**Mobile clay-printing robot: a wheeled base with a robot arm**

**Who and why**
- Our research laboratory prints clay structures on the floor. Fixed printers limit their size, so the machine must drive while it prints.
- We build one, for our own use, and keep changing it. We must be able to open, repair and reprogram every axis.

**What it must do**
- Lay a 6 mm bead at 30 mm/s, for 45 minutes on one filling.
- Place clay with the nozzle upright, from the floor to 300 mm high, up to 400 mm ahead of the wheels.
- Move in any direction, turn on the spot, and travel at 0.3 m/s.
- Take other tools when the print head is off: ISO 9409-1-50-4-M6 flange, 5 kg held at full stretch without a time limit, joints at 180°/s.
- Work for 2 hours with no line to the wall.

**Limits**
- Passes a 700 mm doorway; at most 1.2 m long without the arm.
- At most 55 kg empty.
- Indoor, level floors; wet clay and dust. Everything that clay touches opens with hand tools for washing.
- The clay can need 6 bar to move.
- At an emergency stop the arm stays where it is, clay pressure is released, and the computers keep running.
- The room's cameras follow 14 mm reflective balls on M5 studs: at least four on the base and four on the print head.

**Money and making**
- €25,000 for parts and outside work; our own hours are not counted.
- We have a university workshop for wood, metal and plastics, with welding, machining and printing. Local firms offer moulding, foundry work, sheet metal, grinding, heat treatment, coating and circuit boards.

# The design

**What the bead asks of the base**

A 6 mm bead at 30 mm/s is 28.3 mm² × 30 = 848 mm³/s, so 45 minutes need 2.3 litres. That much clay weighs over 4 kg, and with its container it would use up the arm's whole payload. The clay therefore rides on the base and reaches the head through a hose.

The base has to creep at 30 mm/s, shift sideways and turn on the spot. Two driven wheels with castors can't shift sideways. Four steered wheels can, but need four more drives and must swivel before each change of direction. I choose four mecanum wheels of 152 mm, each with fifteen rollers at 45°. At printing speed they turn at only 3.8 rpm, so each motor gets an 80 to 1 gearhead. Its 362°/s gives 6.32 rad/s × 76 mm = 0.48 m/s ahead and sideways. On the diagonal only two wheels drive, which leaves 0.48 / √2 = 0.34 m/s; with 91 to 1 it would be 0.298 m/s, just short of the 0.3 asked.

The wheel is two laser-cut 5052 plates with bent tabs, screwed and dowelled to a turned hub. The dowels line up the two plates' pin holes. If the robot rocks onto two wheels with 60 kg, each carries 294 N, 64.5 mm outside the outer bearing. That is 19 N·m on a 12 mm C45 axle, or 112 MPa, where C45 yields at 340. In steady travel on four wheels it is 56 MPa, and even tripled by the notch at the axle's shoulder that stays under the 250 or so that C45 bears in endless turning. Two 6001 bearings 28 mm apart take this load, 971 N on the outer one against 2.36 kN static, and an Oldham coupling keeps it off the gearhead.

For the frame I weigh a welded and machined chassis against sawn 20 mm slotted profile. The six arm joints will take the largest share of the €25,000, so the frame must be cheap. Profile needs no jig, and hammer nuts let us move things later. Sheet gussets and sloping braces stiffen it. The deck under the arm is 6.35 mm plate; the tray behind it is 3.04 mm sheet.

**Pushing stiff clay**

A motor-driven screw could push the piston. At 6 bar on a 97.4 mm bore it would need 0.6 × 7,451 = 4.5 kN, and the screw would add its stroke to the length. Air does this with a plain piston, and a 100 W compressor suffices because the piston creeps at 848 / 7,451 = 0.11 mm/s.

The cylinder is 101.6 × 2.1 mm aluminium tube, 438 mm long. With 366 mm of stroke it delivers 2.73 litres. The relief valve opens at 9 bar, where the hoop stress is 0.9 × 97.4 / (2 × 2.1) = 21 MPa; 6061-T6 yields at 276. Six M5 screws hold each cap against 6.7 kN, 1.1 kN each. At their holes the tube is only 1.5 mm thick, so they press on it with 1,118 / (5 × 1.5) = 149 MPa. The tube's mouths are bored wider until past the screw holes, so the O-rings pass the holes without being cut.

Air alone can't start and stop a bead cleanly, so an auger meters at the nozzle. Its groove holds 359 mm³ a turn, which calls for 142 rpm if nothing slips. A NEMA 17 stepper without encoder turns it: cheap, and good for 300 rpm. The hardened 420 steel auger runs in an acetal liner that takes the wear and can be replaced. A pressure seal protects the bearings, and a lantern ring drains any leak outside before it reaches them. For washing, the barrel comes off on four screws and the auger on one set screw.

**Five kilograms at full stretch**

A bought arm would be quicker, but its drives are usually closed to us, and the brief wants every axis open. I build six joints in three sizes. Each is a cartridge: frameless motor, strain wave gear of 101 to 1 with its crossed roller bearing, brake, two encoders and a round board. It is assembled on the bench and screwed into its link. Planetary gears would cost less, but their backlash would show at the nozzle.

From J2 to J5 the arm stretches 289.5 + 351.2 = 641 mm, and the hand adds 76 mm with the tool upright. At J2 the load gives 5 × 9.81 × 0.717 = 35 N·m. I estimate the arm's own weight at 33 more, to be tested.

- **J2** needs 68 N·m. The motor gives 1.25 × 101 × 0.7 = 88 N·m without pause. The size 20 gear is rated at 52, allows 64 averaged over a cycle, and 107 at peak.
- **J3** needs about 35 N·m with the tool upright. The motor gives 35, with nothing to spare; the size 17 gear allows 51 on average and 70 at peak.
- **J4 and J5** see 5 × 9.81 × 0.123 = 6 N·m from a load at the flange. The motor gives 17 and the size 14 gear is rated at 10. J6 uses the same drive.
- **J1** carries no weight about its axis and shares J2's drive for acceleration.

At 180°/s a motor turns at 317 rad/s. Wound for 0.06 N·m/A it makes 19 V, which leaves 5 V of the 24 V supply to drive current. J2's brake holds 1.3 × 101 = 131 N·m at the joint.

The links are hollow and curved. Milled from solid they would have to be split, and printed plastic would creep under load. Sand casting in A356 gives each in one piece, with 3.5 to 4 mm walls; only seats, sockets and cover flats are machined. Seven radial M3 screws join each large hub to its link. At 107 N·m each carries 107 / (0.0445 × 7) = 343 N, or 77 MPa in its core; even class 8.8 bears some 370 in shear.

The robot tips soonest with the arm out sideways. With the hand in line too, the load then hangs 483 mm outside the wheels' middles, 2.4 kg·m. Base, battery and clay supply, about 30 kg near the centre line, hold against it with 30 × 0.28 = 8.4 kg·m, and the arm's own weight about balances over the wheels.

**Lines, stopping and service**

Power and bus run through steel tubes of 7.7 mm bore in the joints. The 14 mm clay hose can't, so it arches outside, and the head's cable hangs beside the arm in loops. With the head on, this slack limits J1 to 120° and J4 to 90° each way.

A 48 V, 20 Ah battery feeds everything. The stop button opens a contactor ahead of both 24 V converters. The brakes then close, a dump valve vents the cylinder, and the computers stay on their own converter.

Assembly starts with the lower frame, deck and tray, then wheel drives and boards while the tray is open from above. Posts, top frame, panels and wheels follow, then the arm joint by joint, the head, the lid and the clay supply. The battery slides in last from the rear, behind a gate on two screws. A clear hatch covers the boards, and a plugged hole in the deck reaches the first joint's plugs.

**Against the brief**

- Bead at 30 mm/s: the auger has the speed; its torque and the hose's pressure loss are to be tested.
- 45 minutes: met, 2.73 litres last 54.
- 6 bar on the clay: to be tested. The pressure switch keeps the receiver between 7 and 8 bar, because at 6 bar the piston's friction would leave less for the clay. Whether the extra 0.1 × 7,451 = 745 N covers the friction is the test.
- Reach: met. With the nozzle upright it reaches 479 mm ahead of the wheels at the floor and 465 mm at 300 mm height.
- Any direction and turning on the spot: met, as the rollers form an X from above and each wheel turns the base with a lever of 427 mm. 0.3 m/s: met, with 0.48 m/s ahead and sideways and 0.34 m/s on the diagonal.
- Flange: met, with four M6 on a 50 mm circle, a 31.5 mm pilot and a 6 mm dowel.
- 5 kg at full stretch without limit: missed. With the tool upright J2's gear allows 4.4 kg without limit, and 5 kg for 80% of a cycle. With the hand stretched out in line as well, J3's motor also falls about 2 N·m short. J2 needs a size 25 gear and J3 a stronger motor; the shoulder grows fatter and heavier, so weight and tipping must be worked out again.
- 180°/s: met on voltage; under full load to be tested, but missed where J2 lifts 5 kg at full stretch: 68 × 3.14 / 0.7 = 305 W, and its fuse passes 240 W. J2 needs a larger fuse, with supply and wiring to match.
- 2 hours: to be tested. The battery's 960 Wh allow an average of 480 W.
- Doorway: met, 620 mm over the wheels' screw heads. Length: met, about 1.0 m from front wheels to rear air hose.
- 55 kg empty: my budget is 44 kg; to be weighed.
- Washing with hand tools: met. Each cylinder cap comes off on six screws, the hose on its two fittings and the barrel on four screws; the nozzle unscrews and frees the liner.
- Wet clay and dust: missed in the base, to be tested on the arm. The arm's links are closed, but the base is open at the rear and partly at the sides, so splashes can reach its boards. Panels must close it round the scanners and the battery, with filters where the fans' air comes in and where it goes out. How they clear the braces, the cables and the battery's way out is still to be worked out; its cooling is then to be tested.
- Every axis open to us: met for repair, and the boards of joints and wheels are our own. The arm's control box and the auger's driver are bought; how far they can be reprogrammed is to be tested.
- Emergency stop: met by the circuit and, for the arm's joints, by brakes that hold 131 N·m at J2, 61 at J3 and 30 beyond, against about 71, 37 and 6; venting time and how far the base rolls on are to be tested.
- Markers: met, eleven on the base and five on the head. The head's mast limits J6 to −48° and 99°.
- €25,000: not costed; parts and outside work must be priced before release. The profile frame, printed brackets and open-loop auger motor serve it.

The wheels have neither brakes nor springs, which suits level floors only. After an emergency stop the base can roll on and take the arm with it. This stays open: the distance must be measured, and the laboratory has yet to say whether it allows any; if not, the wheel motors need brakes. Joint ranges are held by software alone, so a fault could tear off the clay hose under pressure: J1 and J4 need fixed stops that go in with the head. What these and the thin castings must bear when the arm runs into them at 180°/s is still to be worked out.

**Weak shoulder, exposed hose**

The model that follows doesn't yet have the stronger drives for J2 and J3, J2's larger fuse with its supply and wiring, the panels and filters that close the base, or the stops at J1 and J4. All of them must be made before its release.

design.py (build123d, millimetres) builds the pieces and their assembly, and ends with product, the parts list, where each made piece names the folder of its shop programs. Its other words: bodies: what moves as one, the first standing still; joins: how the copies of a body hold; joints: a tree, each at 0 in the pose drawn; stops: copies that meet at the end of a range; couples: gears, screws, belts and cables; rolls: how it runs on the floor; cables: drawn only; order: each copy with the way it comes from, and how far; show: about six seconds of the product at work; along: threaded on before the wire is fixed; yearly: how many are made in a year; spec: the ratings, loads, sizes and flows of such a product; drives: what moves each axis; tools: tool points with their payload. Part 1 of 5:

FILE: design.py
"""Mobile clay printer: a mecanum base with a six-axis arm, a pressurised clay cylinder and an auger extruder."""
import math
from collections import defaultdict
from contextlib import contextmanager
from functools import cache
from typing import NamedTuple

from build123d import *


UP = (Align.CENTER, Align.CENTER, Align.MIN)
DOWN = (Align.CENTER, Align.CENTER, Align.MAX)
X, Y, Z = Vector(1, 0, 0), Vector(0, 1, 0), Vector(0, 0, 1)
SIDES = (1, -1)
FLIP = Rot(180, 0, 0)
LEAD_IN = 0.5
PITCH = {2: 0.4, 2.5: 0.45, 3: 0.5, 4: 0.7, 5: 0.8, 6: 1, 8: 1, 10: 1.5, 12: 1, 24: 1, 9.728: 0.907, 13.157: 1.337}
G1_8, G1_4 = 9.728, 13.157  # ISO 228 pipe threads
CLEAR = {2.5: 2.9, 3: 3.4, 4: 4.5, 5: 5.5, 6: 6.6}  # ISO 273 medium
SINK = {3: 6.9, 4: 9.2}  # for ISO 10642 heads


class Holes(NamedTuple):
    """Like holes. Each place lies on the face, its z pointing out of it."""
    at: list
    d: float
    depth: float
    tapped: bool = False
    sink: float = 0

    @property
    def drill_d(self):
        return round(self.d - PITCH[self.d], 2 if self.d < 3 else 1) if self.tapped else self.d

    @property
    def drill_depth(self):
        return self.depth + 2 * PITCH[self.d] if self.tapped else self.depth


def facing(point, way, x=None):
    """The place at a point, with its z along a way."""
    return Plane(point, x_dir=x, z_dir=way).location


def polar(d, angle):
    return d / 2 * math.cos(math.radians(angle)), d / 2 * math.sin(math.radians(angle))


def spaced(count, start=0):
    return [start + 360 * k / count for k in range(count)]


def circle_of(d, angles, z=0, way=Z):
    """Places on a bolt circle."""
    return [facing((*polar(d, a), z), way, X) for a in angles]


def around(d, angles, z):
    """Places on a cylinder's side, facing outward."""
    return [facing((*polar(d, a), z), (*polar(2, a), 0), (*polar(2, a + 90), 0)) for a in angles]


def grid(dx, dy, z=0, way=Z):
    """Places at the corners of a rectangle, or at the ends of a line."""
    return [facing((x, y, z), way, X) for x in sorted({-dx / 2, dx / 2}) for y in sorted({-dy / 2, dy / 2})]


def cut_holes(*groups):
    for holes in groups:
        with Locations(*holes.at):
            with Locations((0, 0, 0.5)):
                Cylinder(holes.d / 2, holes.depth + 0.5, align=DOWN, mode=Mode.SUBTRACT)
                if holes.tapped:
                    Cylinder(holes.drill_d / 2, holes.drill_depth + 0.5, align=DOWN, mode=Mode.SUBTRACT)
                if holes.sink:
                    Cone(1, holes.sink / 2 + 0.5, holes.sink / 2 - 0.5, align=DOWN, mode=Mode.SUBTRACT)


def corners(profile):
    """The (radius, z) corners of a profile of (diameter, z) or (diameter, z, chamfer)."""
    points, out = [Vector(p[0] / 2, p[1]) for p in profile], []
    for k, (p, spot) in enumerate(zip(profile, points)):
        near = (points[k - 1], points[(k + 1) % len(points)])
        out += [spot + (n - spot).normalized() * p[2] for n in near] if len(p) > 2 else [spot]
    return [(v.X, v.Y) for v in out]


def half_section(profile):
    with BuildSketch() as sketch:
        Polygon(*corners(profile), align=None)
    return Plane.XZ * sketch.sketch


def turned(profile, *holes):
    """A profile revolved about z, then its holes."""
    with BuildPart() as piece:
        revolve(half_section(profile), Axis.Z)
        cut_holes(*holes)
    return piece.part


def ring(outer, inner, z0, z1, *holes):
    return turned([(inner, z0), (outer, z0), (outer, z1), (inner, z1)], *holes)


def block(x0, x1, y0, y1, z0, z1, mode=Mode.ADD):
    """A box between limits, in the part that is being built."""
    with Locations(((x0 + x1) / 2, (y0 + y1) / 2, (z0 + z1) / 2)):
        Box(abs(x1 - x0), abs(y1 - y0), abs(z1 - z0), mode=mode)


def post(places, d, z0, z1, mode=Mode.ADD):
    """A cylinder from z0 to z1 at each place, in the part that is being built."""
    with Locations(*(at * Pos(0, 0, z0) for at in places)):
        Cylinder(d / 2, z1 - z0, align=UP, mode=mode)


def hexagon(across_flats, at):
    with BuildSketch() as sketch:
        RegularPolygon(across_flats / 2, 6, major_radius=False)
    return at * sketch.sketch


def outline(points, radius=0, at=Plane.XY):
    with BuildSketch() as sketch:
        Polygon(*points, align=None)
        if radius:
            fillet(sketch.vertices(), radius)
    return at * sketch.sketch


def mirrored(half):
    """A whole outline from its right half."""
    return [*half, *((-x, y) for x, y in reversed(half) if x)]


def oblong(x0, x1, y0, y1):
    return [(x0, y0), (x1, y0), (x1, y1), (x0, y1)]


def spots(points, z=0, way=Z):
    return [facing((x, y, z), way, X) for x, y in points]


def flat_piece(points, thickness, radius, *holes):
    """A plate with rounded corners; holes are (points, diameter)."""
    with BuildPart() as plate:
        with BuildSketch():
            add(outline(points, radius))
            for centres, d in holes:
                with Locations(*centres):
                    Circle(d / 2, mode=Mode.SUBTRACT)
        extrude(amount=thickness, dir=Z)
    return plate.part


# ---------------------------------------------------------------- standard parts
HEAD_D, KEY_SIZE = {2.5: 4.5, 3: 5.5, 4: 7, 5: 8.5, 6: 10}, {2.5: 2, 3: 2.5, 4: 3, 5: 4, 6: 5}


def make_screw(kind, d, length):
    head = {"Cap": [(d, 0), (HEAD_D.get(d), 0), (HEAD_D.get(d), d), (0, d)],
            "Button": [(d, 0), (1.9 * d, 0), (1.9 * d, 0.1 * d), (1.6 * d, 0.33 * d), (0.9 * d, 0.55 * d), (0, 0.55 * d)],
            "Countersunk": [(d, -0.62 * d), (2.24 * d, 0), (0, 0)],
            "Set": [(d, 0), (0, 0)],
            "Tapping": [(d, 0), (1.9 * d, 0), (1.9 * d, 0.48 * d), (1.25 * d, 0.83 * d), (0, 0.83 * d)]}[kind]
    with BuildPart() as screw:
        revolve(half_section([(0, -length), (d, -length, 0.12 * d), *head]), Axis.Z)
        extrude(hexagon(KEY_SIZE[d] if kind == "Cap" else 0.5 * d if kind == "Set" else 0.6 * d, Pos(0, 0, head[-1][1])), amount=-0.4 * d, mode=Mode.SUBTRACT)
    return screw.part


def make_lock_nut(d, across_flats, height):
    with BuildPart() as nut:
        extrude(hexagon(across_flats, Pos()), amount=0.8 * d)
        post([Pos()], across_flats - 0.5, 0, height)
        Hole(d / 2)
    return nut.part


def make_panel_nut():
    with BuildPart() as nut:
        extrude(hexagon(8, Pos()), amount=4.7)
        Hole(2.5)
    return nut.part


def make_dowel(d, length):
    return turned([(0, 0), (d, 0, LEAD_IN), (d, length, LEAD_IN), (0, length)])


def make_shoulder_screw(d, length, thread):
    tip = -length - 5
    with BuildPart() as screw:
        revolve(half_section([(0, tip), (thread, tip, 0.3), (thread, -length), (d, -length), (d, 0), (HEAD_D[d], 0), (HEAD_D[d], 3), (0, 3)]), Axis.Z)
        extrude(hexagon(2, Pos(0, 0, 3)), amount=-1.5, mode=Mode.SUBTRACT)
    return screw.part


CLINCH_HOLE = 5.4  # for an M4 self-clinching nut


def make_clinch_nut():
    return turned([(4, -0.9), (CLINCH_HOLE, -0.9), (CLINCH_HOLE, 0), (7.9, 0), (7.9, 2), (4, 2)])


def make_grommet(hole, bore, sheet):
    lip, brim = hole + 1.4, hole + 4
    return turned([(bore, -sheet - 2), (hole - 1, -sheet - 2), (lip, -sheet), (hole, -sheet), (hole, 0), (brim, 0), (brim, 1.5, 0.8), (bore, 1.5, 0.8)])


def make_blanking_plug(hole, sheet):
    with BuildPart() as plug:
        add(make_grommet(hole, hole - 5, sheet))
        post([Pos()], hole, 0, 1.5)
    return plug.part


def make_cable_gland(cable):
    with BuildPart() as body:
        revolve(half_section([(0, -8), (12, -8), (12, 5.5), (16.7, 5.5), (16.7, 17), (12, 22), (0, 22)]), Axis.Z)
        extrude(hexagon(15, Pos()), amount=3.5)
        Hole(cable / 2)
    return body.part


def make_gland_nut():
    with BuildPart() as nut:
        extrude(hexagon(15, Pos()), amount=4)
        Hole(6)
    return nut.part


def make_slot_nut():
    # The leaf spring under it, which keeps it in its place in an upright slot, is left out
    with BuildPart() as nut:
        extrude(outline(mirrored([(4, -3.1), (5, -2.1), (5, 0)]), at=Plane.YZ), amount=2.9, both=True)
        for length, height, mode in ((10, -3.1, Mode.INTERSECT), (5.8, 1.3, Mode.ADD)):
            with BuildSketch() as plan:
                Rectangle(5.8, length)
                fillet([v for v in plan.vertices() if v.X * v.Y > 0], 2.6)
            extrude(amount=height, mode=mode)
        Hole(2.5)
    return nut.part


def make_standoff(d, length, across_flats, stud):
    with BuildPart() as pillar:
        extrude(hexagon(across_flats, Pos()), amount=length)
        post([Pos()], d, -stud, 0)
        post([Pos()], d, length - 6, length, Mode.SUBTRACT)
    return pillar.part


def make_inner_ring(bore, outside, width):
    return ring(bore + 0.32 * (outside - bore), bore, 0, width)


def make_outer_ring(bore, outside, width):
    inside = bore + 0.32 * (outside - bore) + 0.1
    return turned([(inside, 0), (outside, 0, 0.3), (outside, width, 0.3), (inside, width)])


def make_lip_seal(bore, outside, width):
    # Drawn as it sits; free, its case is larger than the bore and its lip smaller than the shaft
    return turned([(bore + 2, 0), (outside, 0), (outside, width), (outside - 2, width), (outside - 2, 1.2), (bore + 3.5, 1.2), (bore + 2.5, width - 0.5), (bore, width - 0.5), (bore, width - 1.5)])


def make_o_ring(bore, cord):
    with BuildPart() as seal:
        Torus((bore + cord) / 2, cord / 2)
    return seal.part


# ---------------------------------------------------------------- arm: sizes
SHOULDER_HEIGHT = 267
UPPER_ARM = (53.5, 0, 284.5)
FOREARM = (77.5, 0, -342.5)
HAND = (76, 0, -97)
POSE = (24, 27, -68, -3.5, 54, 20)  # J1 to J6, from the arm's zero position
LIMITS = ((-360, 360), (-118, 120), (-225, 11), (-360, 360), (-97, 180), (-48, 99))  # J6 ends just before the head's mast meets the wrist
FOOT_D, FOOT_T, FOOT_PCD, FOOT_BOLTS = 126, 8, 110, spaced(5)
FOOT_SOCKET_HEIGHTS = (22, 42)
CAST_WALL, LONG_WALL, COLLAR = 3.5, 4, 0.6


class Size(NamedTuple):
    """One of the three joint sizes. z = 0 is the face of the link that holds the motor; +z is the output."""
    name: str
    gear: int  # frame size of the strain wave gear
    d: int  # its flange
    length: float
    spline_t: float
    flange_screws: int
    flange_screw: int
    output_screws: int
    stack: int  # of the motor
    rotor_bore: int
    rotor_d: float
    brake_d: int
    fuse: int  # A, on its board
    link_screws: tuple

    barrel = property(lambda s: s.d + 5)
    pcd = property(lambda s: s.d - 6)
    stator_d = property(lambda s: s.d - 20)
    carrier_d = property(lambda s: s.d - 16)
    spline_d = property(lambda s: s.d - 20)
    output_pcd = property(lambda s: s.d - 27)
    spigot_d = property(lambda s: s.d - 1)
    teeth_d = property(lambda s: round(s.gear * 2.54))
    output_z = property(lambda s: GEAR_Z + s.length)
    top = property(lambda s: s.output_z + HUB_WEB)
    hub_end = property(lambda s: s.top + SPIGOT_H)
    pocket_d = property(lambda s: s.d - 12)
    floor = property(lambda s: STATOR_Z - s.stack - END_WINDING - WINDING_GAP)
    rear_bearing_z = property(lambda s: s.floor - REAR_BEARING[2])
    carrier_end = property(lambda s: s.floor - CARRIER_T)
    brake_seat = property(lambda s: (s.carrier_end - 1 - BRAKE_H, s.carrier_end - 1))
    shaft_end = property(lambda s: s.brake_seat[0] - ENCODER_W)
    board_z = property(lambda s: s.carrier_end - PILLAR_H)
    tube_end = property(lambda s: s.board_z - BOARD_T - BRIDGE_H)
    brake_pcd = property(lambda s: s.brake_d - 6)
    pillar_pcd = property(lambda s: s.brake_d + 7)
    board_d = property(lambda s: s.brake_d + 15)
    lead_pcd = property(lambda s: s.brake_d + 5.6)
    bus_pcd = property(lambda s: s.board_d - 15)
    recess_d = property(lambda s: s.board_d - 22)
    tie_post_d = property(lambda s: s.board_d - 14)


LARGE = Size("large", 20, 90, 29, 7.5, 12, 30, 16, 18, 40, 49.8, 56, 10, (60, 100, 140, 180, 220, 260, 300))
MEDIUM = Size("medium", 17, 80, 26.5, 6.5, 12, 30, 16, 10, 33, 41.8, 48, 8, (60, 100, 140, 180, 220, 260, 300))
SMALL = Size("small", 14, 70, 23.5, 6, 8, 25, 8, 8, 26, 33.8, 38, 8, (70, 125, 180, 235, 290))
JOINT_SIZES = (LARGE, LARGE, MEDIUM, SMALL, SMALL, SMALL)
RATIO = 101  # the flexspline is held, the circular spline is the output
FLANGE_T, GEAR_Z, HUB_WEB, SPIGOT_H, SEAM = 2.5, 5, 4, 10, 0.5
SLIP, SPIGOT_PLAY, CARRIER_PLAY, GLUE_PLAY = 0.04, 0.08, 0.1, 0.03  # play of a pilot, of a hub and of a carrier in their links, of a glued seat
JOURNAL, END_PLAY = 0.005, 0.2  # oversize of a journal ground to k5; axial play between two bearings
STATOR_Z, STATOR_SLOTS, END_WINDING, WINDING_GAP, CARRIER_T = -5, 18, 4, 2, 6
FRONT_BEARING_Z, SEAL_Z, WAVE_Z = 3.5, 9.5, 15
FRONT_BEARING, REAR_BEARING, TUBE_BEARING, SHAFT_SEAL = (17, 26, 5), (15, 24, 5), (9.525, 15.875, 3.97), (17, 25, 4)
SHAFT_BORE, WAVE_BORE, BRAKE_BORE, ENCODER_BORE, ENCODER_W = 11, 15, 14, 13, 3
BRAKE_H, BRAKE_FLAT, PILLAR_H, BOARD_T, BOARD_HOLE = 13, 6.5, 20, 1.6, 12
TUBE_D, TUBE_WALL, TUBE_SEAT, TUBE_BOSS = 9.525, 0.9, 9.5, 18
WAVE_HUB, WAVE_FLAT, WAVE_SEAT, LIGHT_PRESS = 21, 7, (WAVE_Z + 0.5, WAVE_Z + 5.5), 0.005
MOTOR_RING_D, OUTPUT_RING_D, OUTPUT_RING_W = 21, 19, 3.5  # of the encoders
PILLAR_ANGLES, MOTOR_LEAD_ANGLE, BRAKE_LEAD_ANGLE = spaced(3, 90), 270, 30
OUTPUT_RING_Z, BRIDGE_RECESS, BRIDGE_DECK, BRIDGE_BEARING_Z, BRIDGE_H = 2.9, 3.2, 5.7, 7, 12  # heights over the board's outer face
BRIDGE_HUB, BRIDGE_LEG, BRIDGE_BOSS, BRIDGE_CORNER, BRIDGE_PRESS, BARRIER_W, TIE_POST_W = 23, 5, 7, 1.7, 0.035, 4, 3.6
POLE_Y, PAD_INSETS, PAD_D, PAD_HOLE = 4.4, (3.8, 8.2), 3.6, 2.3  # the supply's solder pads, in and out, from the board's edge
BUS_ANGLES, BUS_SOCKET_H = (138, 113), 4  # in and out
LEAD_WINDOW = (15, 8)  # the motor's plug passes it
HUB_DOWEL, FOOT_DOWEL, TOOL_DOWEL_L = (3, 8), (5, 10), 16
GROOVE_W, GROOVE_DEPTH = 1.587, 0.8  # for a cord of 1 mm
SEAT_T, SOCKET_DEPTH, SOCKET_T, CAP_T, CAP_FLOOR = 7, 11, 14, 5, 2
TOOL_FLANGE_H, TOOL_FACE_D, TOOL_PCD, TOOL_PILOT = 28, 63, 50, 31.5  # ISO 9409-1-50-4-M6

J2_SOCKET, J3_SOCKET, J5_SOCKET = 82.5, 65, 7  # the faces of the links that these joints turn, from the arm's middle plane
J2_SEAT, J3_SEAT, J5_SEAT = J2_SOCKET - LARGE.top, J3_SOCKET - MEDIUM.top, J5_SOCKET - SMALL.top

# Outer shapes of the links, each in its own frame (x forward, y to the left, z up, arm in its zero position).
# A row is an oval section: its two ends on the link's outline, and its thickness across them.
SHOULDER_ROWS = (
    ((0, 47.5, -112), (0, -47.5, -112), 95), ((0, 47.5, -97), (0, -48, -97), 95), ((0, 40, -70), (0, -53, -66), 94),
    ((0, 36, -58), (0, -58, -24), 94), ((0, 36, -53), (0, -58, 20), 95), ((0, 37, -49), (0, -45, 43), 95),
    ((0, 40, -47.5), (0, -8, 47.5), 95), ((0, J2_SEAT, -47.5), (0, J2_SEAT, 47.5), 95))
UPPER_ARM_ROWS = (
    ((0, J2_SOCKET, 47.5), (0, J2_SOCKET, -47.5), 95), ((0, 87, 47.5), (0, 110, -47.5), 95), ((0, 90, 49), (0, 135, -32), 95),
    ((0, 92, 52), (0, 143, 6), 94), ((0, 92, 56), (0, 141, 56), 91), ((0, 90, 59), (0, 136, 112), 88),
    ((0, 85, 62), (0, 119, 152), 88), ((0, 74, 63), (0, 84, 163), 87), ((0, 46, 64), (0, 58, 164), 86),
    ((0, 8, 68), (0, 45, 167), 86), ((0, -29, 80), (0, 38, 172), 86), ((0, -46, 116), (0, 36, 179), 85),
    ((0, -49, 180), (0, 34, 195), 84), ((13, -52, 234), (6, 27, 224), 86), ((42, -59, 273), (15, 22, 243), 88),
    ((70, -58, 301), (19, 21, 250), 85), ((82, -41, 313), (22, 22, 253), 85), ((83.5, -10, 314.5), (23.5, 25.5, 254.5), 85),
    ((83.5, J3_SEAT, 314.5), (23.5, J3_SEAT, 254.5), 85))
ELBOW_ROWS = (  # in a frame that is turned by KNEE_ANGLE
    ((0, J3_SOCKET, -42.5), (0, J3_SOCKET, 42.5), 85), ((0, 69, -42.5), (0, 85, 42.5), 85), ((0, 72, -44), (0, 107, 27), 85),
    ((0, 73, -47), (0, 113, -8), 84), ((0, 73, -51), (0, 112, -52), 80), ((0, 71, -56), (0, 109, -100), 78),
    ((0, 66, -62), (0, 98, -137), 78), ((0, 58, -70), (0, 66, -151), 76), ((0, 36, -83), (0, 36, -148), 68),
    ((0, 6, -93), (0, 6, -137), 46))
FOREARM_ROWS = (
    ((0, 37.5, 155.5), (0, -37.5, 155.5), 75), ((0, 37.5, 138), (0, -37.5, 146), 75), ((0, 22, 123), (0, -42, 141), 74),
    ((0, -12, 117), (0, -55, 135), 68), ((0, -34, 100), (0, -76, 114), 61), ((0, -40, 76), (0, -87, 78), 60), ((0, -36, 54), (0, -95, 38), 68),
    ((0, -34, 43), (0, -101, -6), 75), ((0, -33, 39), (0, -90, -33), 75), ((0, -30, 37.5), (0, -62, -37.5), 75), ((0, J5_SEAT, 37.5), (0, J5_SEAT, -37.5), 75))
WRIST_ROWS = (
    ((37.5, J5_SOCKET, 0), (-37.5, J5_SOCKET, 0), 75), ((37.5, 11, 0), (-37.5, 42, 0), 75), ((39, 14, 0), (-27, 70, 0), 75),
    ((43, 15, 0), (8, 78, 0), 74), ((48, 13, 0), (46, 62, 0), 66), ((54, 6, 0), (72, 39, 0), 54), ((62, -6, 0), (90, 16, 0), 40))
KNEE_ANGLE = 42.5
KNEE = Rot(0, -KNEE_ANGLE, 0)
ELBOW_BARREL, WRIST_BARREL = (104, 26), (79, 13)  # height above the seat, radius of the crown
CAP_RIM = 0.6  # a cover's edge is upright this far, so that it does not run out to nothing


class Cap(NamedTuple):
    """Where a cover is cut from a link, the opening under it, and its screws."""
    at: Location
    opening: float
    angles: tuple = (0, 180)

    @property
    def screws(self):
        return circle_of(self.opening + 9, self.angles)


class Link(NamedTuple):
    """A casting: the socket that takes the hub before it, and the seat of the next joint's drive. Both face outward."""
    rows: tuple
    socket: Location
    socket_size: Size
    seat: Location
    seat_size: Size
    caps: tuple
    barrel: tuple = ()
    wall: float = CAST_WALL


def slant(angle, side):
    return Vector(0, side * math.cos(math.radians(angle)), math.sin(math.radians(angle)))


def middle(row):
    return (Vector(row[0]) + Vector(row[1])) / 2


ELBOW_SEAT = KNEE.inverse() * facing(Vector(FOREARM) + middle(FOREARM_ROWS[0]) + Z * SMALL.top, -Z, X)
WRIST_SEAT = facing(Vector(HAND) + Z * (TOOL_FLANGE_H + SMALL.top), -Z, X)
LINKS = {
    "shoulder": Link(SHOULDER_ROWS, facing(middle(SHOULDER_ROWS[0]), -Z, Y), LARGE, facing(middle(SHOULDER_ROWS[-1]), Y, Z), LARGE,
                     (Cap(facing((0, -39, 20), slant(35, -1), X), 44),)),
    "upper arm": Link(UPPER_ARM_ROWS, facing(middle(UPPER_ARM_ROWS[0]), -Y, Z), LARGE, facing(middle(UPPER_ARM_ROWS[-1]), Y, X + Z), MEDIUM,
                      (Cap(facing((0, 123, -16), slant(-32, 1), X), 42), Cap(facing((64, -42, 295), (1, -2.2, 1), X - Z), 38)), wall=LONG_WALL),
    "elbow": Link(ELBOW_ROWS, facing(middle(ELBOW_ROWS[0]), -Y, -Z), MEDIUM, ELBOW_SEAT, SMALL,
                  (Cap(facing((0, 88, -120), slant(-35, 1), X), 36),), ELBOW_BARREL),
    "forearm": Link(FOREARM_ROWS, facing(middle(FOREARM_ROWS[0]), Z, -Y), SMALL, facing(middle(FOREARM_ROWS[-1]), Y, -Z), SMALL,
                    (Cap(facing((0, -89, 4), slant(-10, -1), X), 42, (90, 270)),)),
    "wrist": Link(WRIST_ROWS, facing(middle(WRIST_ROWS[0]), -Y, X), SMALL, WRIST_SEAT, SMALL,
                  (Cap(facing((-2, 64, 0), (-1, 4, 0), Z), 32, (90, 270)), Cap(WRIST_SEAT * FLIP * Pos(0, 0, WRIST_BARREL[0]), 24)), WRIST_BARREL),
}
FOOT_H = SHOULDER_HEIGHT + middle(SHOULDER_ROWS[0]).Z - LARGE.top
WRIST_CAP_D, WRIST_CAP_H = 42, 6
COVER_RING = (32, 29, 0.8)  # the groove on the wrist's cover: outside, inside, depth
SKIRT_VENT_D, SKIRT_VENT_ANGLE = 4, 225  # in the bands of the small joints


# ---------------------------------------------------------------- arm: links
def even(rows, step=8):
    """Rows at even steps, on curves that pass through the given ones and never overshoot them."""
    flat = [(*a, *b, thick) for a, b, thick in rows]
    steps = [max(math.dist(p[:3], q[:3]), math.dist(p[3:6], q[3:6])) for p, q in zip(flat, flat[1:])]
    rates = [[(v - u) / h for u, v in zip(p, q)] for p, q, h in zip(flat, flat[1:], steps)]
    slopes = [rates[0], *([2 * p * q / (p + q) if p * q > 0 else 0 for p, q in zip(a, b)] for a, b in zip(rates, rates[1:])), rates[-1]]
    out, count = [], round(sum(steps) / step)
    for i in range(count + 1):
        s, k = i * sum(steps) / count, 0
        while k < len(steps) - 1 and s > steps[k]:
            s, k = s - steps[k], k + 1
        t, h = s / steps[k], steps[k]
        r = [(1 + 2 * t) * (1 - t) ** 2 * a + t * (1 - t) ** 2 * h * p + t * t * (3 - 2 * t) * b + t * t * (t - 1) * h * q
             for a, b, p, q in zip(flat[k], flat[k + 1], slopes[k], slopes[k + 1])]
        out.append((Vector(r[:3]), Vector(r[3:6]), r[6]))
    return out


@cache
def limb(rows, wall=0):
    """A smooth solid lofted through oval sections; with a wall, the room inside it."""
    flat = Z if all(a[2] == b[2] == 0 for a, b, _ in rows) else X
    sections, ovals, normals = even(rows), [], []
    for (a, b, thick), before, after in zip(sections, sections[:1] + sections, sections[1:] + sections[-1:]):
        across = (b - a).cross(middle(after) - middle(before)).normalized()
        if abs(a.Y - b.Y) < 0.01:  # a joint's face stands square to y
            across = Vector(across.X, 0, across.Z).normalized()
        across *= math.copysign(1, across.dot(flat))
        normals.append(across.cross(b - a))
        ovals.append([(a + b) / 2 + across * (thick * u) + (b - a) * v for u, v in (polar(1, turn) for turn in spaced(24))])
    hand = math.copysign(1, normals[0].dot(ovals[1][0] - ovals[0][0]))
    runs = [[normals[0]] * 24, *([(q - p) * hand for p, q in zip(before, after)] for before, after in zip(ovals, ovals[2:])), [normals[-1]] * 24]
    ovals = [[oval[n] + run[n].cross(oval[(n + 1) % 24] - oval[n - 1]).normalized() * wall for n in (*range(24), 0)] for oval, run in zip(ovals, runs)]
    skin = Face.make_surface_from_array_of_points(ovals, tol=0.08, min_deg=3)
    return Solid(Shell([skin, *(Face(Wire([rim])) for rim in skin.edges() if (rim @ 0 - rim @ 1).length < 0.01)]))


@cache
def envelope(name, wall=0):
    """A link's skin, or what lies a wall inside it: the limb, and the barrel of a joint that stands across it."""
    link = LINKS[name]
    with BuildPart() as body:
        if link.barrel:
            height, crown = link.barrel
            post([link.seat], link.seat_size.barrel - 2 * wall, wall - height, 0)
            fillet(body.edges().filter_by(GeomType.CIRCLE).sort_by_distance(link.seat.position)[-1], crown - wall)
        add(limb(link.rows, wall))
        if not wall:
            post([link.socket], link.socket_size.barrel + 2 * COLLAR, -SPIGOT_H, 0)
    return body.part


def cap_reach(cap):
    return 2 * cap.opening + 16


@cache
def link_room(name):
    """The hollow of a link, which stops short of its flanges."""
    link = LINKS[name]
    with BuildPart() as room:
        add(envelope(name, link.wall))
        post([link.seat], link.seat_size.d + 2, -SEAT_T, 1, Mode.SUBTRACT)
        post([link.socket], link.socket_size.d + 2, -SOCKET_T, 1, Mode.SUBTRACT)
        for cap in link.caps:
            post([cap.at], cap_reach(cap), -CAP_T, 30, Mode.SUBTRACT)
    return room.part


def seat_holes(size, seat):
    return Holes([seat * at for at in circle_of(size.pcd, spaced(size.flange_screws, 180 / size.flange_screws))], 3, 8.5, tapped=True)


def socket_holes(size, socket, collar=COLLAR):
    return Holes([socket * at for at in around(size.barrel + 2 * collar, size.link_screws, -SPIGOT_H / 2)], CLEAR[3], 5, sink=SINK[3])


def cap_holes(cap):
    return Holes([cap.at * at for at in cap.screws], 3, 6.5, tapped=True)


def mouth(d, depth):
    """Profile of a bore with its lead-in."""
    return [(0, 1), (d + 2 * LEAD_IN, 1), (d + 2 * LEAD_IN, 0), (d, -LEAD_IN), (d, -depth), (0, -depth)]


def link_casting(name):
    link = LINKS[name]
    with BuildPart() as casting:
        add(envelope(name))
        for cap in link.caps:
            post([cap.at], cap_reach(cap), 0, 30, Mode.SUBTRACT)
            post([cap.at], cap.opening, -CAP_T - 1, 1, Mode.SUBTRACT)
        add(link.seat * turned(mouth(link.seat_size.carrier_d, SEAT_T + 1)), mode=Mode.SUBTRACT)
        add(link.socket * turned(mouth(link.socket_size.spigot_d, SOCKET_DEPTH)), mode=Mode.SUBTRACT)
        post([link.socket], link.socket_size.d - 6, -SOCKET_T - 1, 0, Mode.SUBTRACT)
        add(link_room(name), mode=Mode.SUBTRACT)
        cut_holes(seat_holes(link.seat_size, link.seat), socket_holes(link.socket_size, link.socket), *map(cap_holes, link.caps))
    return casting.part


def link_cover(name, index=0):
    """The part of a link's skin beyond a cap's plane, hollowed, standing on that plane."""
    cap = LINKS[name].caps[index]
    with BuildPart() as hollow:
        add(cap.at.inverse() * limb(LINKS[name].rows, LINKS[name].wall))
        post([Pos()], cap.opening - 1, -1, 30, Mode.INTERSECT)
    with BuildPart() as cover:
        add(cap.at.inverse() * limb(LINKS[name].rows))
        post([Pos()], cap_reach(cap), CAP_RIM, 30, Mode.INTERSECT)
        extrude(cover.faces().filter_by(Plane.XY).sort_by(Axis.Z)[0], CAP_RIM)
        add(hollow.part, mode=Mode.SUBTRACT)
        post(cap.screws, CLEAR[3], -1, 30, Mode.SUBTRACT)
        post(cap.screws, 6.4, CAP_FLOOR, 30, Mode.SUBTRACT)
    return cover.part


def make_shoulder():
    return link_casting("shoulder")


def make_upper_arm():
    return link_casting("upper arm")


def make_elbow():
    return link_casting("elbow")


def make_forearm():
    return link_casting("forearm")


def make_wrist():
    return link_casting("wrist")


def make_shoulder_cover():
    return link_cover("shoulder")


def make_upper_arm_lower_cover():
    return link_cover("upper arm")


def make_upper_arm_top_cover():
    return link_cover("upper arm", 1)


def make_elbow_cover():
    return link_cover("elbow")


def make_forearm_cover():
    return link_cover("forearm")


def make_wrist_cover():
    (outer, inner, depth), skin = COVER_RING, LINKS["wrist"].caps[0].at.inverse() * limb(WRIST_ROWS)
    with BuildPart() as groove:
        add(ring(outer, inner, 0, 30))
        add(Pos(0, 0, -depth) * skin, mode=Mode.SUBTRACT)
    with BuildPart() as cover:
        add(link_cover("wrist"))
        add(groove.part, mode=Mode.SUBTRACT)
    return cover.part


def make_wrist_cap():
    screws = [Pos(0, 0, WRIST_CAP_H) * at for at in LINKS["wrist"].caps[1].screws]
    return turned([(0, 0), (WRIST_CAP_D, 0), (WRIST_CAP_D, WRIST_CAP_H, 0.8), (0, WRIST_CAP_H)],
                  Holes(screws, CLEAR[3], WRIST_CAP_H), Holes(screws, 6.2, WRIST_CAP_H - CAP_FLOOR))


FOOT_ROOM = LARGE.barrel - 7
FOOT_PROFILE = [(FOOT_ROOM, 0), (FOOT_D, 0), (FOOT_D, FOOT_T), (LARGE.barrel, FOOT_T, 2), (LARGE.barrel, FOOT_H), (LARGE.carrier_d, FOOT_H, LEAD_IN),
                (LARGE.carrier_d, FOOT_H - SEAT_T), (FOOT_ROOM, FOOT_H - SEAT_T)]
FOOT_HOLES = Holes(circle_of(FOOT_PCD, FOOT_BOLTS, 0, -Z), CLEAR[5], FOOT_T)
FOOT_DOWEL_HOLES = Holes(circle_of(FOOT_PCD, (108, 252), 0, -Z), FOOT_DOWEL[0], FOOT_T)
FOOT_SOCKET_HOLES = Holes([at for z in FOOT_SOCKET_HEIGHTS for at in around(LARGE.barrel, [180], z)], 12, 8, tapped=True)


def make_foot():
    return turned(FOOT_PROFILE, FOOT_HOLES, FOOT_DOWEL_HOLES, FOOT_SOCKET_HOLES, seat_holes(LARGE, Pos(0, 0, FOOT_H)))


# ---------------------------------------------------------------- arm: made parts of a joint
def flange_holes(size, z, depth):
    return Holes(seat_holes(size, Pos(0, 0, z)).at, CLEAR[3], depth)


def output_places(size, z):
    return circle_of(size.output_pcd, spaced(size.output_screws, 180 / size.output_screws), z)


def dowel_hole(size, z, depth):
    return Holes(circle_of(size.output_pcd, [0], z), HUB_DOWEL[0], depth)


def carrier_profile(size):
    stator, outside, seat, stack_end = size.stator_d + 0.05, size.carrier_d - CARRIER_PLAY, REAR_BEARING[1] + GLUE_PLAY, STATOR_Z - size.stack
    return [(21, size.carrier_end), (outside, size.carrier_end, LEAD_IN), (outside, 0), (size.d, 0), (size.d, FLANGE_T), (stator, FLANGE_T, LEAD_IN),
            (stator, stack_end), (size.stator_d - 2, stack_end), (size.stator_d - 2, size.floor), (seat, size.floor, LEAD_IN),
            (seat, size.rear_bearing_z), (21, size.rear_bearing_z)]


def carrier_holes(size):
    places = [at for pcd in (size.brake_pcd, size.pillar_pcd) for at in circle_of(pcd, PILLAR_ANGLES, size.carrier_end, -Z)]
    return Holes(places, 2.5, 7, tapped=True), flange_holes(size, FLANGE_T, FLANGE_T)


def lead_window(size):
    with BuildSketch(Plane.XY.offset(size.carrier_end)) as window:
        with Locations(polar(size.stator_d - LEAD_WINDOW[1] - 3, MOTOR_LEAD_ANGLE)):
            SlotOverall(*LEAD_WINDOW, rotation=MOTOR_LEAD_ANGLE + 90)
    return window.sketch


def make_motor_carrier(size):
    with BuildPart() as carrier:
        revolve(half_section(carrier_profile(size)), Axis.Z)
        extrude(lead_window(size), amount=CARRIER_T, mode=Mode.SUBTRACT)
        cut_holes(*carrier_holes(size))
    return carrier.part


def bearing_plate_profile(size):
    pilot, boss_top, seat = size.stator_d - SLIP / 2, SEAL_Z + SHAFT_SEAL[2], FRONT_BEARING[1] + GLUE_PLAY
    return [(size.stator_d - 5, 0.5), (pilot, 0.5, 0.3), (pilot, FLANGE_T), (size.d, FLANGE_T), (size.d, GEAR_Z), (pilot, GEAR_Z),
            (pilot, GEAR_Z + 1.5, 0.3), (31, GEAR_Z + 1.5), (31, boss_top, LEAD_IN), (SHAFT_SEAL[1], boss_top, LEAD_IN), (SHAFT_SEAL[1], SEAL_Z),
            (22.5, SEAL_Z), (22.5, SEAL_Z - 1), (seat, SEAL_Z - 1), (seat, FRONT_BEARING_Z, LEAD_IN), (size.stator_d - 5, FRONT_BEARING_Z)]


def groove_d(size):
    return size.d - 15


def make_bearing_plate(size):
    with BuildPart() as plate:
        revolve(half_section(bearing_plate_profile(size)), Axis.Z)
        add(ring(groove_d(size) + GROOVE_W, groove_d(size) - GROOVE_W, GEAR_Z - GROOVE_DEPTH, GEAR_Z), mode=Mode.SUBTRACT)
        cut_holes(flange_holes(size, GEAR_Z, GEAR_Z - FLANGE_T))
    return plate.part


def rotor_shaft_profile(size, stock=0):
    """stock: what is left on both journals for grinding."""
    collar, seat_end, tip, journal_end = STATOR_Z + 2, STATOR_Z - size.stack - 2, size.output_z - 6, size.floor + END_PLAY
    encoder, brake, rotor, wave = ENCODER_BORE - GLUE_PLAY, BRAKE_BORE - SLIP, size.rotor_bore - GLUE_PLAY, WAVE_BORE - GLUE_PLAY
    rear, front = REAR_BEARING[0] + JOURNAL + stock, FRONT_BEARING[0] + JOURNAL + stock
    return [(SHAFT_BORE, size.shaft_end), (encoder, size.shaft_end, 0.3), (encoder, size.brake_seat[0]), (brake, size.brake_seat[0], 0.2),
            (brake, size.brake_seat[1]), (rear, size.brake_seat[1], 0.2 + stock / 2), (rear, journal_end),
            (17, journal_end), (17, seat_end), (rotor, seat_end, LEAD_IN), (rotor, collar), (size.rotor_bore + 2, collar), (size.rotor_bore + 2, collar + 1.5),
            (19, collar + 1.5), (19, FRONT_BEARING_Z), (front, FRONT_BEARING_Z), (front, WAVE_Z, 0.3 + stock / 2), (wave, WAVE_Z), (wave, tip, 0.3), (SHAFT_BORE, tip)]


def make_rotor_shaft(size):
    with BuildPart() as shaft:
        revolve(half_section(rotor_shaft_profile(size)), Axis.Z)
        block(BRAKE_FLAT, BRAKE_BORE, -BRAKE_BORE, BRAKE_BORE, *size.brake_seat, Mode.SUBTRACT)
        block(WAVE_FLAT, WAVE_BORE, -WAVE_BORE, WAVE_BORE, *WAVE_SEAT, Mode.SUBTRACT)
    return shaft.part


def hub_profile(size):
    skirt, spigot, pilot = size.d + 1.2, size.spigot_d - SPIGOT_PLAY, size.spline_d + SLIP
    return [(skirt, SEAM), (size.barrel, SEAM, 0.3), (size.barrel, size.top, 0.3), (spigot, size.top), (spigot, size.hub_end, LEAD_IN), (TUBE_SEAT, size.hub_end),
            (TUBE_SEAT, size.output_z), (pilot, size.output_z), (pilot, size.output_z - 1.5, 0.3), (skirt, size.output_z - 1.5)]


def tube_screw(size):
    """The set screw in the hub's boss, by which the cable tube turns with the hub."""
    return Holes(around(TUBE_BOSS, [0], size.top + SPIGOT_H / 2), 3, 5, tapped=True)


def hub_holes(size):
    """For the gear's screws, its dowel, the link's screws, the key of the set screw, the set screw, and the vent."""
    level, vent = size.top + SPIGOT_H / 2, Holes(around(size.barrel, [SKIRT_VENT_ANGLE], size.top / 2), SKIRT_VENT_D, 3)
    return (Holes(output_places(size, size.top), CLEAR[3], HUB_WEB), dowel_hole(size, size.top, HUB_WEB),
            Holes(around(size.spigot_d, size.link_screws, level), 3, 7, tapped=True), Holes(around(size.spigot_d, [0], level), CLEAR[4], 7), tube_screw(size),
            *[vent] * (size is SMALL))


def make_output_hub(size):
    with BuildPart() as hub:
        revolve(half_section(hub_profile(size)), Axis.Z)
        add(ring(size.pocket_d, TUBE_BOSS, size.top, size.hub_end), mode=Mode.SUBTRACT)
        cut_holes(*hub_holes(size))
    return hub.part


def make_cable_tube(size):
    return ring(TUBE_SEAT - GLUE_PLAY, TUBE_D - 2 * TUBE_WALL, size.tube_end, size.hub_end)


TOOL_FLANGE_PROFILE = [(TOOL_PILOT, 0, LEAD_IN), (TOOL_FACE_D, 0, LEAD_IN), (TOOL_FACE_D, 2), (SMALL.barrel, 2, 1.5), (SMALL.barrel, TOOL_FLANGE_H, 0.3),
                       (SMALL.spigot_d, TOOL_FLANGE_H, LEAD_IN), (SMALL.spigot_d, TOOL_FLANGE_H - SOCKET_DEPTH), (TOOL_PILOT, TOOL_FLANGE_H - SOCKET_DEPTH)]
TOOL_BOLTS = Holes(circle_of(TOOL_PCD, spaced(4, 45), 0, -Z), 6, 11.5, tapped=True)
TOOL_DOWEL = Holes(circle_of(TOOL_PCD, [0], 0, -Z), 6, TOOL_FLANGE_H - SOCKET_DEPTH)
TOOL_SOCKET = Holes(around(SMALL.barrel, [90], 10), 8, 8, tapped=True)
TOOL_CABLE_WAY = Holes(TOOL_SOCKET.at, 6, 24)
TOOL_FLANGE_SCREWS = socket_holes(SMALL, Pos(0, 0, TOOL_FLANGE_H), 0)


def make_tool_flange():
    return turned(TOOL_FLANGE_PROFILE, TOOL_BOLTS, TOOL_DOWEL, TOOL_SOCKET, TOOL_CABLE_WAY, TOOL_FLANGE_SCREWS)


def board_holes(size):
    return [polar(size.pillar_pcd, -a) for a in PILLAR_ANGLES]


def make_driver_board(size):
    with BuildPart() as board:
        with BuildSketch():
            Circle(size.board_d / 2)
            Circle(BOARD_HOLE / 2, mode=Mode.SUBTRACT)
            with Locations(*board_holes(size)):
                Circle(2.7 / 2, mode=Mode.SUBTRACT)
        extrude(amount=BOARD_T)
    return board.part


def harness_spots(size):
    """Where each core reaches a joint's board and where it leaves, on the board's outer face."""
    plus, minus = ([(inset - size.board_d / 2, -s * POLE_Y, 0) for inset in PAD_INSETS] for s in SIDES)
    return {"plus": plus, "minus": minus, "bus": [(*polar(size.bus_pcd, -a), BUS_SOCKET_H) for a in BUS_ANGLES]}


# The bearing bridge stands on the board, under the board's three screws, and carries the cable tube right beside the encoder ring.
# Its fourth leg is an insulating wall between plus and minus, with a post to which the cores that twist are laced
def bridge_outline(size):
    with BuildSketch() as plan:
        for angle, reach, width in (*((-a, size.pillar_pcd / 2, BRIDGE_LEG) for a in PILLAR_ANGLES), (180, (size.board_d - 1 - BARRIER_W) / 2, BARRIER_W)):
            with Locations(polar(reach, angle)):
                SlotCenterToCenter(reach, width, rotation=angle)
        fillet([v for v in plan.vertices() if math.hypot(v.X, v.Y) < BRIDGE_HUB / 2], BRIDGE_CORNER)
        for centres, d in (([(0, 0)], BRIDGE_HUB), (board_holes(size), BRIDGE_BOSS)):
            with Locations(*centres):
                Circle(d / 2)
            fillet([v for line in plan.edges().filter_by(GeomType.LINE) for v in line.vertices() for c in centres if math.dist((v.X, v.Y), c) < d / 2 + 0.01], BRIDGE_CORNER)
    return plan.sketch


def bridge_profile(size, crown=BRIDGE_HUB):
    """crown: the diameter to which it has its full height."""
    pocket, seat, lip, shoulder = OUTPUT_RING_D + 1, TUBE_BEARING[1] - BRIDGE_PRESS, 14, BRIDGE_BEARING_Z + TUBE_BEARING[2]
    return [(size.recess_d, 0), (size.board_d, 0), (size.board_d, BRIDGE_DECK), (crown, BRIDGE_DECK), (crown, BRIDGE_H), (lip, BRIDGE_H), (lip, shoulder),
            (seat, shoulder), (seat, BRIDGE_BEARING_Z, 0.3), (pocket, BRIDGE_BEARING_Z), (pocket, BRIDGE_RECESS), (size.recess_d, BRIDGE_RECESS)]


def bridge_holes(size):
    places = spots(board_holes(size), BRIDGE_DECK)
    return Holes(places, CLEAR[2.5], BRIDGE_DECK), Holes(places, 5, BRIDGE_DECK - BRIDGE_RECESS)


def make_bearing_bridge(size):
    with BuildPart() as bridge:
        revolve(half_section(bridge_profile(size)), Axis.Z)
        with BuildSketch(Plane.XY.offset(BRIDGE_DECK)):
            Circle(size.tie_post_d / 2)
            Circle(size.recess_d / 2, mode=Mode.SUBTRACT)
            Rectangle(size.board_d, TIE_POST_W, align=(Align.MAX, Align.CENTER), mode=Mode.INTERSECT)
        extrude(amount=BRIDGE_H - BRIDGE_DECK)
        extrude(bridge_outline(size), amount=BRIDGE_H, mode=Mode.INTERSECT)
        cut_holes(*bridge_holes(size))
    return bridge.part


# ---------------------------------------------------------------- arm: bought parts of a joint
def race_top(size):
    return size.flange_screw - 6


def make_flexspline(size):
    brim, cup = GEAR_Z + 3, size.teeth_d
    return turned([(size.stator_d, GEAR_Z), (size.d, GEAR_Z), (size.d, brim), (cup, brim), (cup, size.output_z - 1), (cup - 1, size.output_z - 1),
                   (cup - 1, brim - 0.6), (size.stator_d, brim - 0.6)], flange_holes(size, brim, 3))


def make_outer_race(size):
    bore, top, row = size.d - 17, race_top(size), GEAR_Z + 7.5
    return turned([(bore, GEAR_Z + 3), (size.d, GEAR_Z + 3), (size.d, top), (bore + 4, top), (bore + 4, top - 2.5), (bore, top - 2.5),
                   (bore, row + 2.8), (bore + 5.6, row), (bore, row - 2.8)], flange_holes(size, top, top))


def output_threads(size):
    return Holes(output_places(size, size.output_z - size.spline_t), 3, 7.5)


def make_inner_race(size):
    outside, top, row = size.d - 18, size.output_z - size.spline_t, GEAR_Z + 7.5
    return turned([(size.teeth_d + 2, GEAR_Z + 3.6), (outside, GEAR_Z + 3.6), (outside, row - 3.2), (outside + 6.4, row), (outside, row + 3.2),
                   (outside, top), (size.teeth_d + 2, top)], output_threads(size))


def make_output_seal(size):
    """Its lip presses 0.4 onto the inner race."""
    outside, race, top = size.d - 13, size.d - 18, race_top(size)
    return turned([(race + 1, top - 2.5), (outside, top - 2.5), (outside, top), (race + 1, top), (race - 0.8, top - 0.8), (race - 0.8, top - 1.7)])


def make_circular_spline(size):
    return ring(size.spline_d, size.teeth_d + 0.3, size.output_z - size.spline_t, size.output_z,
                Holes(output_places(size, size.output_z), CLEAR[3], size.spline_t), dowel_hole(size, size.output_z, size.spline_t))


WAVE_SCREW = Holes(around(WAVE_HUB, [0], sum(WAVE_SEAT) / 2), 3, 3.5)


def make_wave_generator(size):
    cam, top, seat = size.teeth_d - 1.3, size.output_z - 1, TUBE_BEARING[1] - LIGHT_PRESS
    return turned([(WAVE_BORE, WAVE_Z), (WAVE_HUB, WAVE_Z), (WAVE_HUB, top - 7), (cam, top - 7), (cam, top), (cam - 3, top), (cam - 3, top - 1), (cam - 9, top - 1), (cam - 9, top),
                   (seat, top), (seat, top - 4), (WAVE_BORE, top - 4)], WAVE_SCREW)


def coil_limits(size):
    return size.stator_d - 3.6, size.rotor_d + 4.2


def stator_slots(size):
    outer, inner = coil_limits(size)
    with BuildSketch(Plane.XY.offset(STATOR_Z)) as slots, PolarLocations((outer + inner) / 4, STATOR_SLOTS):
        Circle((outer - inner) / 4 - 0.3)
    return slots.sketch


def make_stator(size):
    with BuildPart() as stack:
        with BuildSketch(Plane.XY.offset(STATOR_Z)):
            Circle(size.stator_d / 2)
            Circle(size.rotor_d / 2 + 0.6, mode=Mode.SUBTRACT)
            with PolarLocations(size.rotor_d / 2 + 0.6, STATOR_SLOTS):
                Rectangle(5, 1.2, mode=Mode.SUBTRACT)
        extrude(amount=-size.stack)
        extrude(stator_slots(size), amount=-size.stack, mode=Mode.SUBTRACT)
    return stack.part


def make_windings(size):
    outer, inner = coil_limits(size)
    with BuildPart() as coils:
        extrude(stator_slots(size), amount=-size.stack)
        for z, way in ((STATOR_Z, END_WINDING), (STATOR_Z - size.stack, -END_WINDING)):
            revolve(half_section([(inner, z), (outer, z), (outer, z + way, 1.2), (inner, z + way, 1.2)]), Axis.Z)
    return coils.part


def make_rotor(size):
    return ring(size.rotor_d, size.rotor_bore, STATOR_Z - size.stack - 2, STATOR_Z + 2)


def brake_screws(size):
    return circle_of(size.brake_pcd, PILLAR_ANGLES, size.carrier_end - BRAKE_H, -Z)


def make_brake(size):
    room, back = size.brake_d - 10, size.carrier_end - BRAKE_H
    return turned([(20, back), (size.brake_d, back, 0.5), (size.brake_d, size.carrier_end), (20, size.carrier_end), (20, size.carrier_end - 1.5), (room, size.carrier_end - 1.5),
                   (room, size.carrier_end - 4), (20, size.carrier_end - 4)], Holes(brake_screws(size), 2.7, BRAKE_H))


def make_brake_disc(size):
    """Its hub sits on the shaft's flat, between a shoulder and the encoder ring."""
    end, top, lining = size.brake_seat[0] + 0.1, size.brake_seat[1], size.brake_d - 11
    with BuildPart() as disc:
        revolve(half_section([(BRAKE_BORE, top), (18, top), (18, top - 0.7), (lining, top - 0.7), (lining, top - 2.8), (18, top - 2.8), (18, end), (BRAKE_BORE, end)]), Axis.Z)
        block(BRAKE_FLAT + SLIP, BRAKE_BORE / 2 + 0.5, -3, 3, end, top)
    return disc.part


MOTOR_RING_SCREW = Holes(around(MOTOR_RING_D, [0], ENCODER_W / 2), 2, 4.5)
OUTPUT_RING_SCREW = Holes(around(OUTPUT_RING_D, [0], OUTPUT_RING_W / 2), 2, 5)


def make_motor_encoder_ring():
    return ring(MOTOR_RING_D, ENCODER_BORE, 0, ENCODER_W, MOTOR_RING_SCREW)


def make_output_encoder_ring():
    return ring(OUTPUT_RING_D, TUBE_SEAT, 0, OUTPUT_RING_W, OUTPUT_RING_SCREW)


def make_encoder_head():
    with BuildPart() as head:
        block(7, 11, -2.5, 2.5, 0, 2)
    return head.part


def make_round_socket(d):
    return turned([(d - 3, -5), (d, -5), (d, 0), (d + 3, 0), (d + 3, 2.5), (d, 2.5), (d, d - 2), (0, d - 2), (0, -3), (d - 3, -3)])


def make_round_plug():
    return turned([(12, 3), (15, 3), (15, 12), (14, 12), (14, 30), (9, 38), (0, 38), (0, 10), (12, 10)])


# ---------------------------------------------------------------- frame
PROFILE, LIP = 20, 1.8
SLOT = [(3.1, 10), (3.1, 10 - LIP), (5.6, 10 - LIP), (5.6, 6.6), (2.8, 3.8)]  # half of a 6 mm T-slot
HALF_WIDTH, FRONT, REAR = 220, -32, 680
RAIL_X, LOW_Z, TOP_Z = HALF_WIDTH - PROFILE / 2, 110, 262
POST_YS = (230, 670)
BODY_FRONT = POST_YS[0] - PROFILE / 2
CRADLE_YS = (460, POST_YS[1])
LOW_CROSS_YS, TOP_CROSS_YS = (FRONT + PROFILE / 2, 70, *POST_YS), (POST_YS[0], *CRADLE_YS)
FLOOR_Z, ROOF_Z = LOW_Z + PROFILE / 2, TOP_Z + PROFILE / 2
CROSS_RAIL, POST = 2 * RAIL_X - PROFILE, TOP_Z - LOW_Z - PROFILE
BRACE_ANGLE, BRACE_RUN, STRAP_PITCH = 30, 208, 36
BRACE = BRACE_RUN / math.cos(math.radians(BRACE_ANGLE))
BRACE_WAY = slant(BRACE_ANGLE, 1)
DECK_T, SHEET_T, PANEL_T, PRINT_T, THIN_T = 6.35, 3.04, 3, 5, 1.9
DECK_Z, TRAY_Z, LID_Z = FLOOR_Z + DECK_T, FLOOR_Z + SHEET_T, ROOF_Z + PANEL_T
ARM_Y = 150
ARM_AT = Pos(0, ARM_Y, DECK_Z) * Rot(0, 0, -90)


def profile_outline():
    side = [(9.5, 10), *mirrored(SLOT), (-9.5, 10)]
    return [tuple(round(v, 3) for v in Vector(p).rotate(Axis.Z, turn))[:2] for turn in spaced(4) for p in side]

def end_threads(*ends):
    return Holes([facing((0, 0, z), Z if z else -Z, X) for z in ends], 5, 15, tapped=True)


def cross_holes(start, ys):
    return Holes([facing((PROFILE / 2, 0, y - start), X, Z) for y in ys], CLEAR[5], PROFILE)


RAILS = {"side rail": (REAR - FRONT, cross_holes(FRONT, LOW_CROSS_YS)), "top rail": (REAR - BODY_FRONT, cross_holes(BODY_FRONT, TOP_CROSS_YS)),
         "cross rail": (CROSS_RAIL, end_threads(0, CROSS_RAIL)), "post": (POST,)}


def profile_bar(start, end, *holes):
    with BuildPart() as bar:
        with BuildSketch(Plane.XY.offset(start)):
            Polygon(*profile_outline(), align=None)
            Circle(4.2 / 2, mode=Mode.SUBTRACT)
        extrude(amount=end - start)
        cut_holes(*holes)
    return bar.part


def make_rail(name):
    return profile_bar(0, *RAILS[name])


def make_brace():
    with BuildPart() as brace:
        add(profile_bar(-PROFILE, BRACE + PROFILE))
        split(bisect_by=Plane.XY.rotated((0, BRACE_ANGLE - 90, 0)), keep=Keep.TOP)
        split(bisect_by=Plane(Pos(0, 0, BRACE) * Rot(0, BRACE_ANGLE, 0)), keep=Keep.BOTTOM)
    return brace.part


GUSSET_ALONG, GUSSET_UP = [(20, 0), (40, 0)], [(0, 20), (0, 40)]
GUSSET = [(-9, -8), (49, -8), (49, 9), (9, 49), (-9, 49)]
BRACE_STARTS = (Vector(0, BODY_FRONT - BRACE_RUN, DECK_Z), Vector(0, POST_YS[1] - PROFILE / 2 - BRACE_RUN, FLOOR_Z))
BRACE_HEAD = BRACE_STARTS[0] + BRACE_WAY * (BRACE - 18)
EAR = (BRACE_HEAD.Y - POST_YS[0], TOP_Z - BRACE_HEAD.Z)


def make_gusset():
    return flat_piece(GUSSET, SHEET_T, 2, ([(0, 0), *GUSSET_ALONG, *GUSSET_UP], CLEAR[5]))


def make_head_gusset():
    return flat_piece([*GUSSET, (-9, 26), (-28, 36), (-37, 20), (-9, 4)], SHEET_T, 2, ([(0, 0), EAR, *GUSSET_ALONG, *GUSSET_UP], CLEAR[5]))


def make_rear_gusset():
    return flat_piece(GUSSET, SHEET_T, 2, (GUSSET_ALONG + GUSSET_UP, CLEAR[5]))


def make_brace_strap():
    return flat_piece(oblong(-9, STRAP_PITCH + 9, -9, 9), SHEET_T, 6, ([(0, 0), (STRAP_PITCH, 0)], CLEAR[5]))


# ---------------------------------------------------------------- wheels and their drives; z runs outward along the axle from the centre line
WHEEL_D, WHEELBASE, WHEEL_W, WHEEL_OUT = 152, 648, 55, 308
AXLE_Z, WHEEL_MID = WHEEL_D / 2, WHEEL_OUT - WHEEL_W / 2
ROLLERS, ROLLER_D, ROLLER_END_D, ROLLER_L, ROLLER_ANGLE = 15, 18, 14, 47.5, 45  # a roller has 1.2 of end play between its tabs, whose bends scatter by 0.35
PLATE_T, PIN_D, PIN_HOLE, PIN_L, BUSH_COLLAR = 2.66, 4, 4.3, 55, (6, 0.5)
ROLLER_R, TAB_S, TAB_W = (WHEEL_D - ROLLER_D) / 2, PIN_L / 2 - PLATE_T, 10
HUB_HALF = WHEEL_W / 2 - PLATE_T
HUB_D, HUB_PCD, HUB_BOSS, HUB_START, HUB_BORE_END = 58, 47.5, 24, 226, 262
WHEEL_SCREW_ANGLES = spaced(3)
WHEEL_DOWEL_ANGLES = spaced(3, 60)  # dowels in two of these holes centre and clock each plate on the hub, so that the pins' holes line up
PLATE_DOWEL_HOLES = Holes(circle_of(HUB_PCD, WHEEL_DOWEL_ANGLES, PLATE_T), HUB_DOWEL[0], PLATE_T)
BEND_SETBACK = PLATE_T * math.tan(math.radians(ROLLER_ANGLE / 2))
BEND_START = TAB_S * math.sqrt(2) - HUB_HALF - BEND_SETBACK
TAB_REACH = HUB_HALF * math.sqrt(2) - TAB_S - BEND_SETBACK  # from the bend's end to the pin
COUPLING, COUPLING_HUB, SLIDE_GAP = (30, 144, 180), 14, 0.5  # each shaft ends that far short of the cross slide
CROSS_SLIDE = (COUPLING[1] + COUPLING_HUB, COUPLING[2] - COUPLING_HUB)
AXLE_D, AXLE_START, WHEEL_BEARING = 12, CROSS_SLIDE[1] + SLIDE_GAP, (12, 28, 8)
KEY_W, KEY_L, KEY_DEPTH, KEY_INSET = 4, 14, 2.5, 8  # DIN 6885; its middle from the shaft's end
KEY_ZS = (AXLE_START + KEY_INSET, (HUB_START + HUB_BORE_END) / 2)
GEARHEAD_D, GEARHEAD_L, GEARHEAD_PILOT, GEARHEAD_PCD, GEARHEAD_SHAFT = 42, 70, 28, 35, 29
GEARHEAD_FACE = CROSS_SLIDE[0] - SLIDE_GAP - GEARHEAD_SHAFT
MOTOR_D, MOTOR_L, BRACKET_T, BRACKET_HALF = 43, 27, 7.94, 24
BLOCK_TOP, BLOCK_BOLTS, BLOCK_L = LOW_Z - PROFILE / 2 - AXLE_Z, 28, 36
RISER_W, RISER_L, RISER_TOP = 15, 15.5, FLOOR_Z - AXLE_Z  # it ties the block to the deck or tray inside the rail, against the wheel's moment
BRACKET_TOP, BRACKET_BOLTS, SKID_BOLTS = FLOOR_Z - AXLE_Z, (10, 30), (-18.5, 18.5)


def wheel_disc(hand):
    """The flat middle of a wheel plate, with a saw tooth for each tab."""
    low, high = ROLLER_R - TAB_W / 2, ROLLER_R + TAB_W / 2
    tooth = [Vector(p) for p in ((low - 5, -7), (high, 4), (high, BEND_START), (low - 3, BEND_START))]
    points = [p.rotate(Axis.Z, turn) for turn in spaced(ROLLERS) for p in tooth]
    with BuildSketch() as disc:
        Polygon(*[(p.X, hand * p.Y) for p in points][::hand], align=None)
        Circle(HUB_BOSS / 2 + 0.15, mode=Mode.SUBTRACT)
        with Locations(*circle_of(HUB_PCD, WHEEL_SCREW_ANGLES)):
            Circle(CLEAR[4] / 2, mode=Mode.SUBTRACT)
        with PolarLocations(42, 6, 30):
            Circle(2, mode=Mode.SUBTRACT)
    return disc.sketch


def make_wheel_plate(hand):
    hinge = Axis((0, hand * BEND_START, -PLATE_T), (-hand, 0, 0))
    with BuildPart() as tab:
        add(flat_tab(hand, TAB_REACH).rotate(hinge, ROLLER_ANGLE))
        extrude(amount=PLATE_T, dir=slant(ROLLER_ANGLE, hand))
        revolve(outline(oblong(ROLLER_R - TAB_W / 2, ROLLER_R + TAB_W / 2, 0, PLATE_T), at=Plane.XZ.offset(-hand * BEND_START)), hinge, ROLLER_ANGLE)
    with BuildPart() as plate:
        extrude(wheel_disc(hand), amount=PLATE_T, dir=Z)
        with PolarLocations(0, ROLLERS):
            add(tab.part)
        cut_holes(PLATE_DOWEL_HOLES)
    return plate.part


def flat_tab(hand, reach):
    with BuildSketch() as tab:
        with Locations((ROLLER_R, hand * (BEND_START + reach / 2))):
            Rectangle(TAB_W, reach)
        with Locations((ROLLER_R, hand * (BEND_START + reach))):
            Circle(TAB_W / 2)
            Circle(PIN_HOLE / 2, mode=Mode.SUBTRACT)
    return tab.sketch


def make_roller():
    end, half, bore = ROLLER_END_D / 2, ROLLER_L / 2, PIN_D / 2 + 0.05
    with BuildPart() as roller:
        with BuildSketch(Plane.XZ):
            with BuildLine():
                ThreePointArc((end, -half), (ROLLER_D / 2, 0), (end, half))
                Polyline((end, half), (bore, half), (bore, -half), (end, -half))
            make_face()
        revolve(axis=Axis.Z)
        add(ring(BUSH_COLLAR[0], 2 * bore, -half - BUSH_COLLAR[1], half + BUSH_COLLAR[1]))
    return roller.part
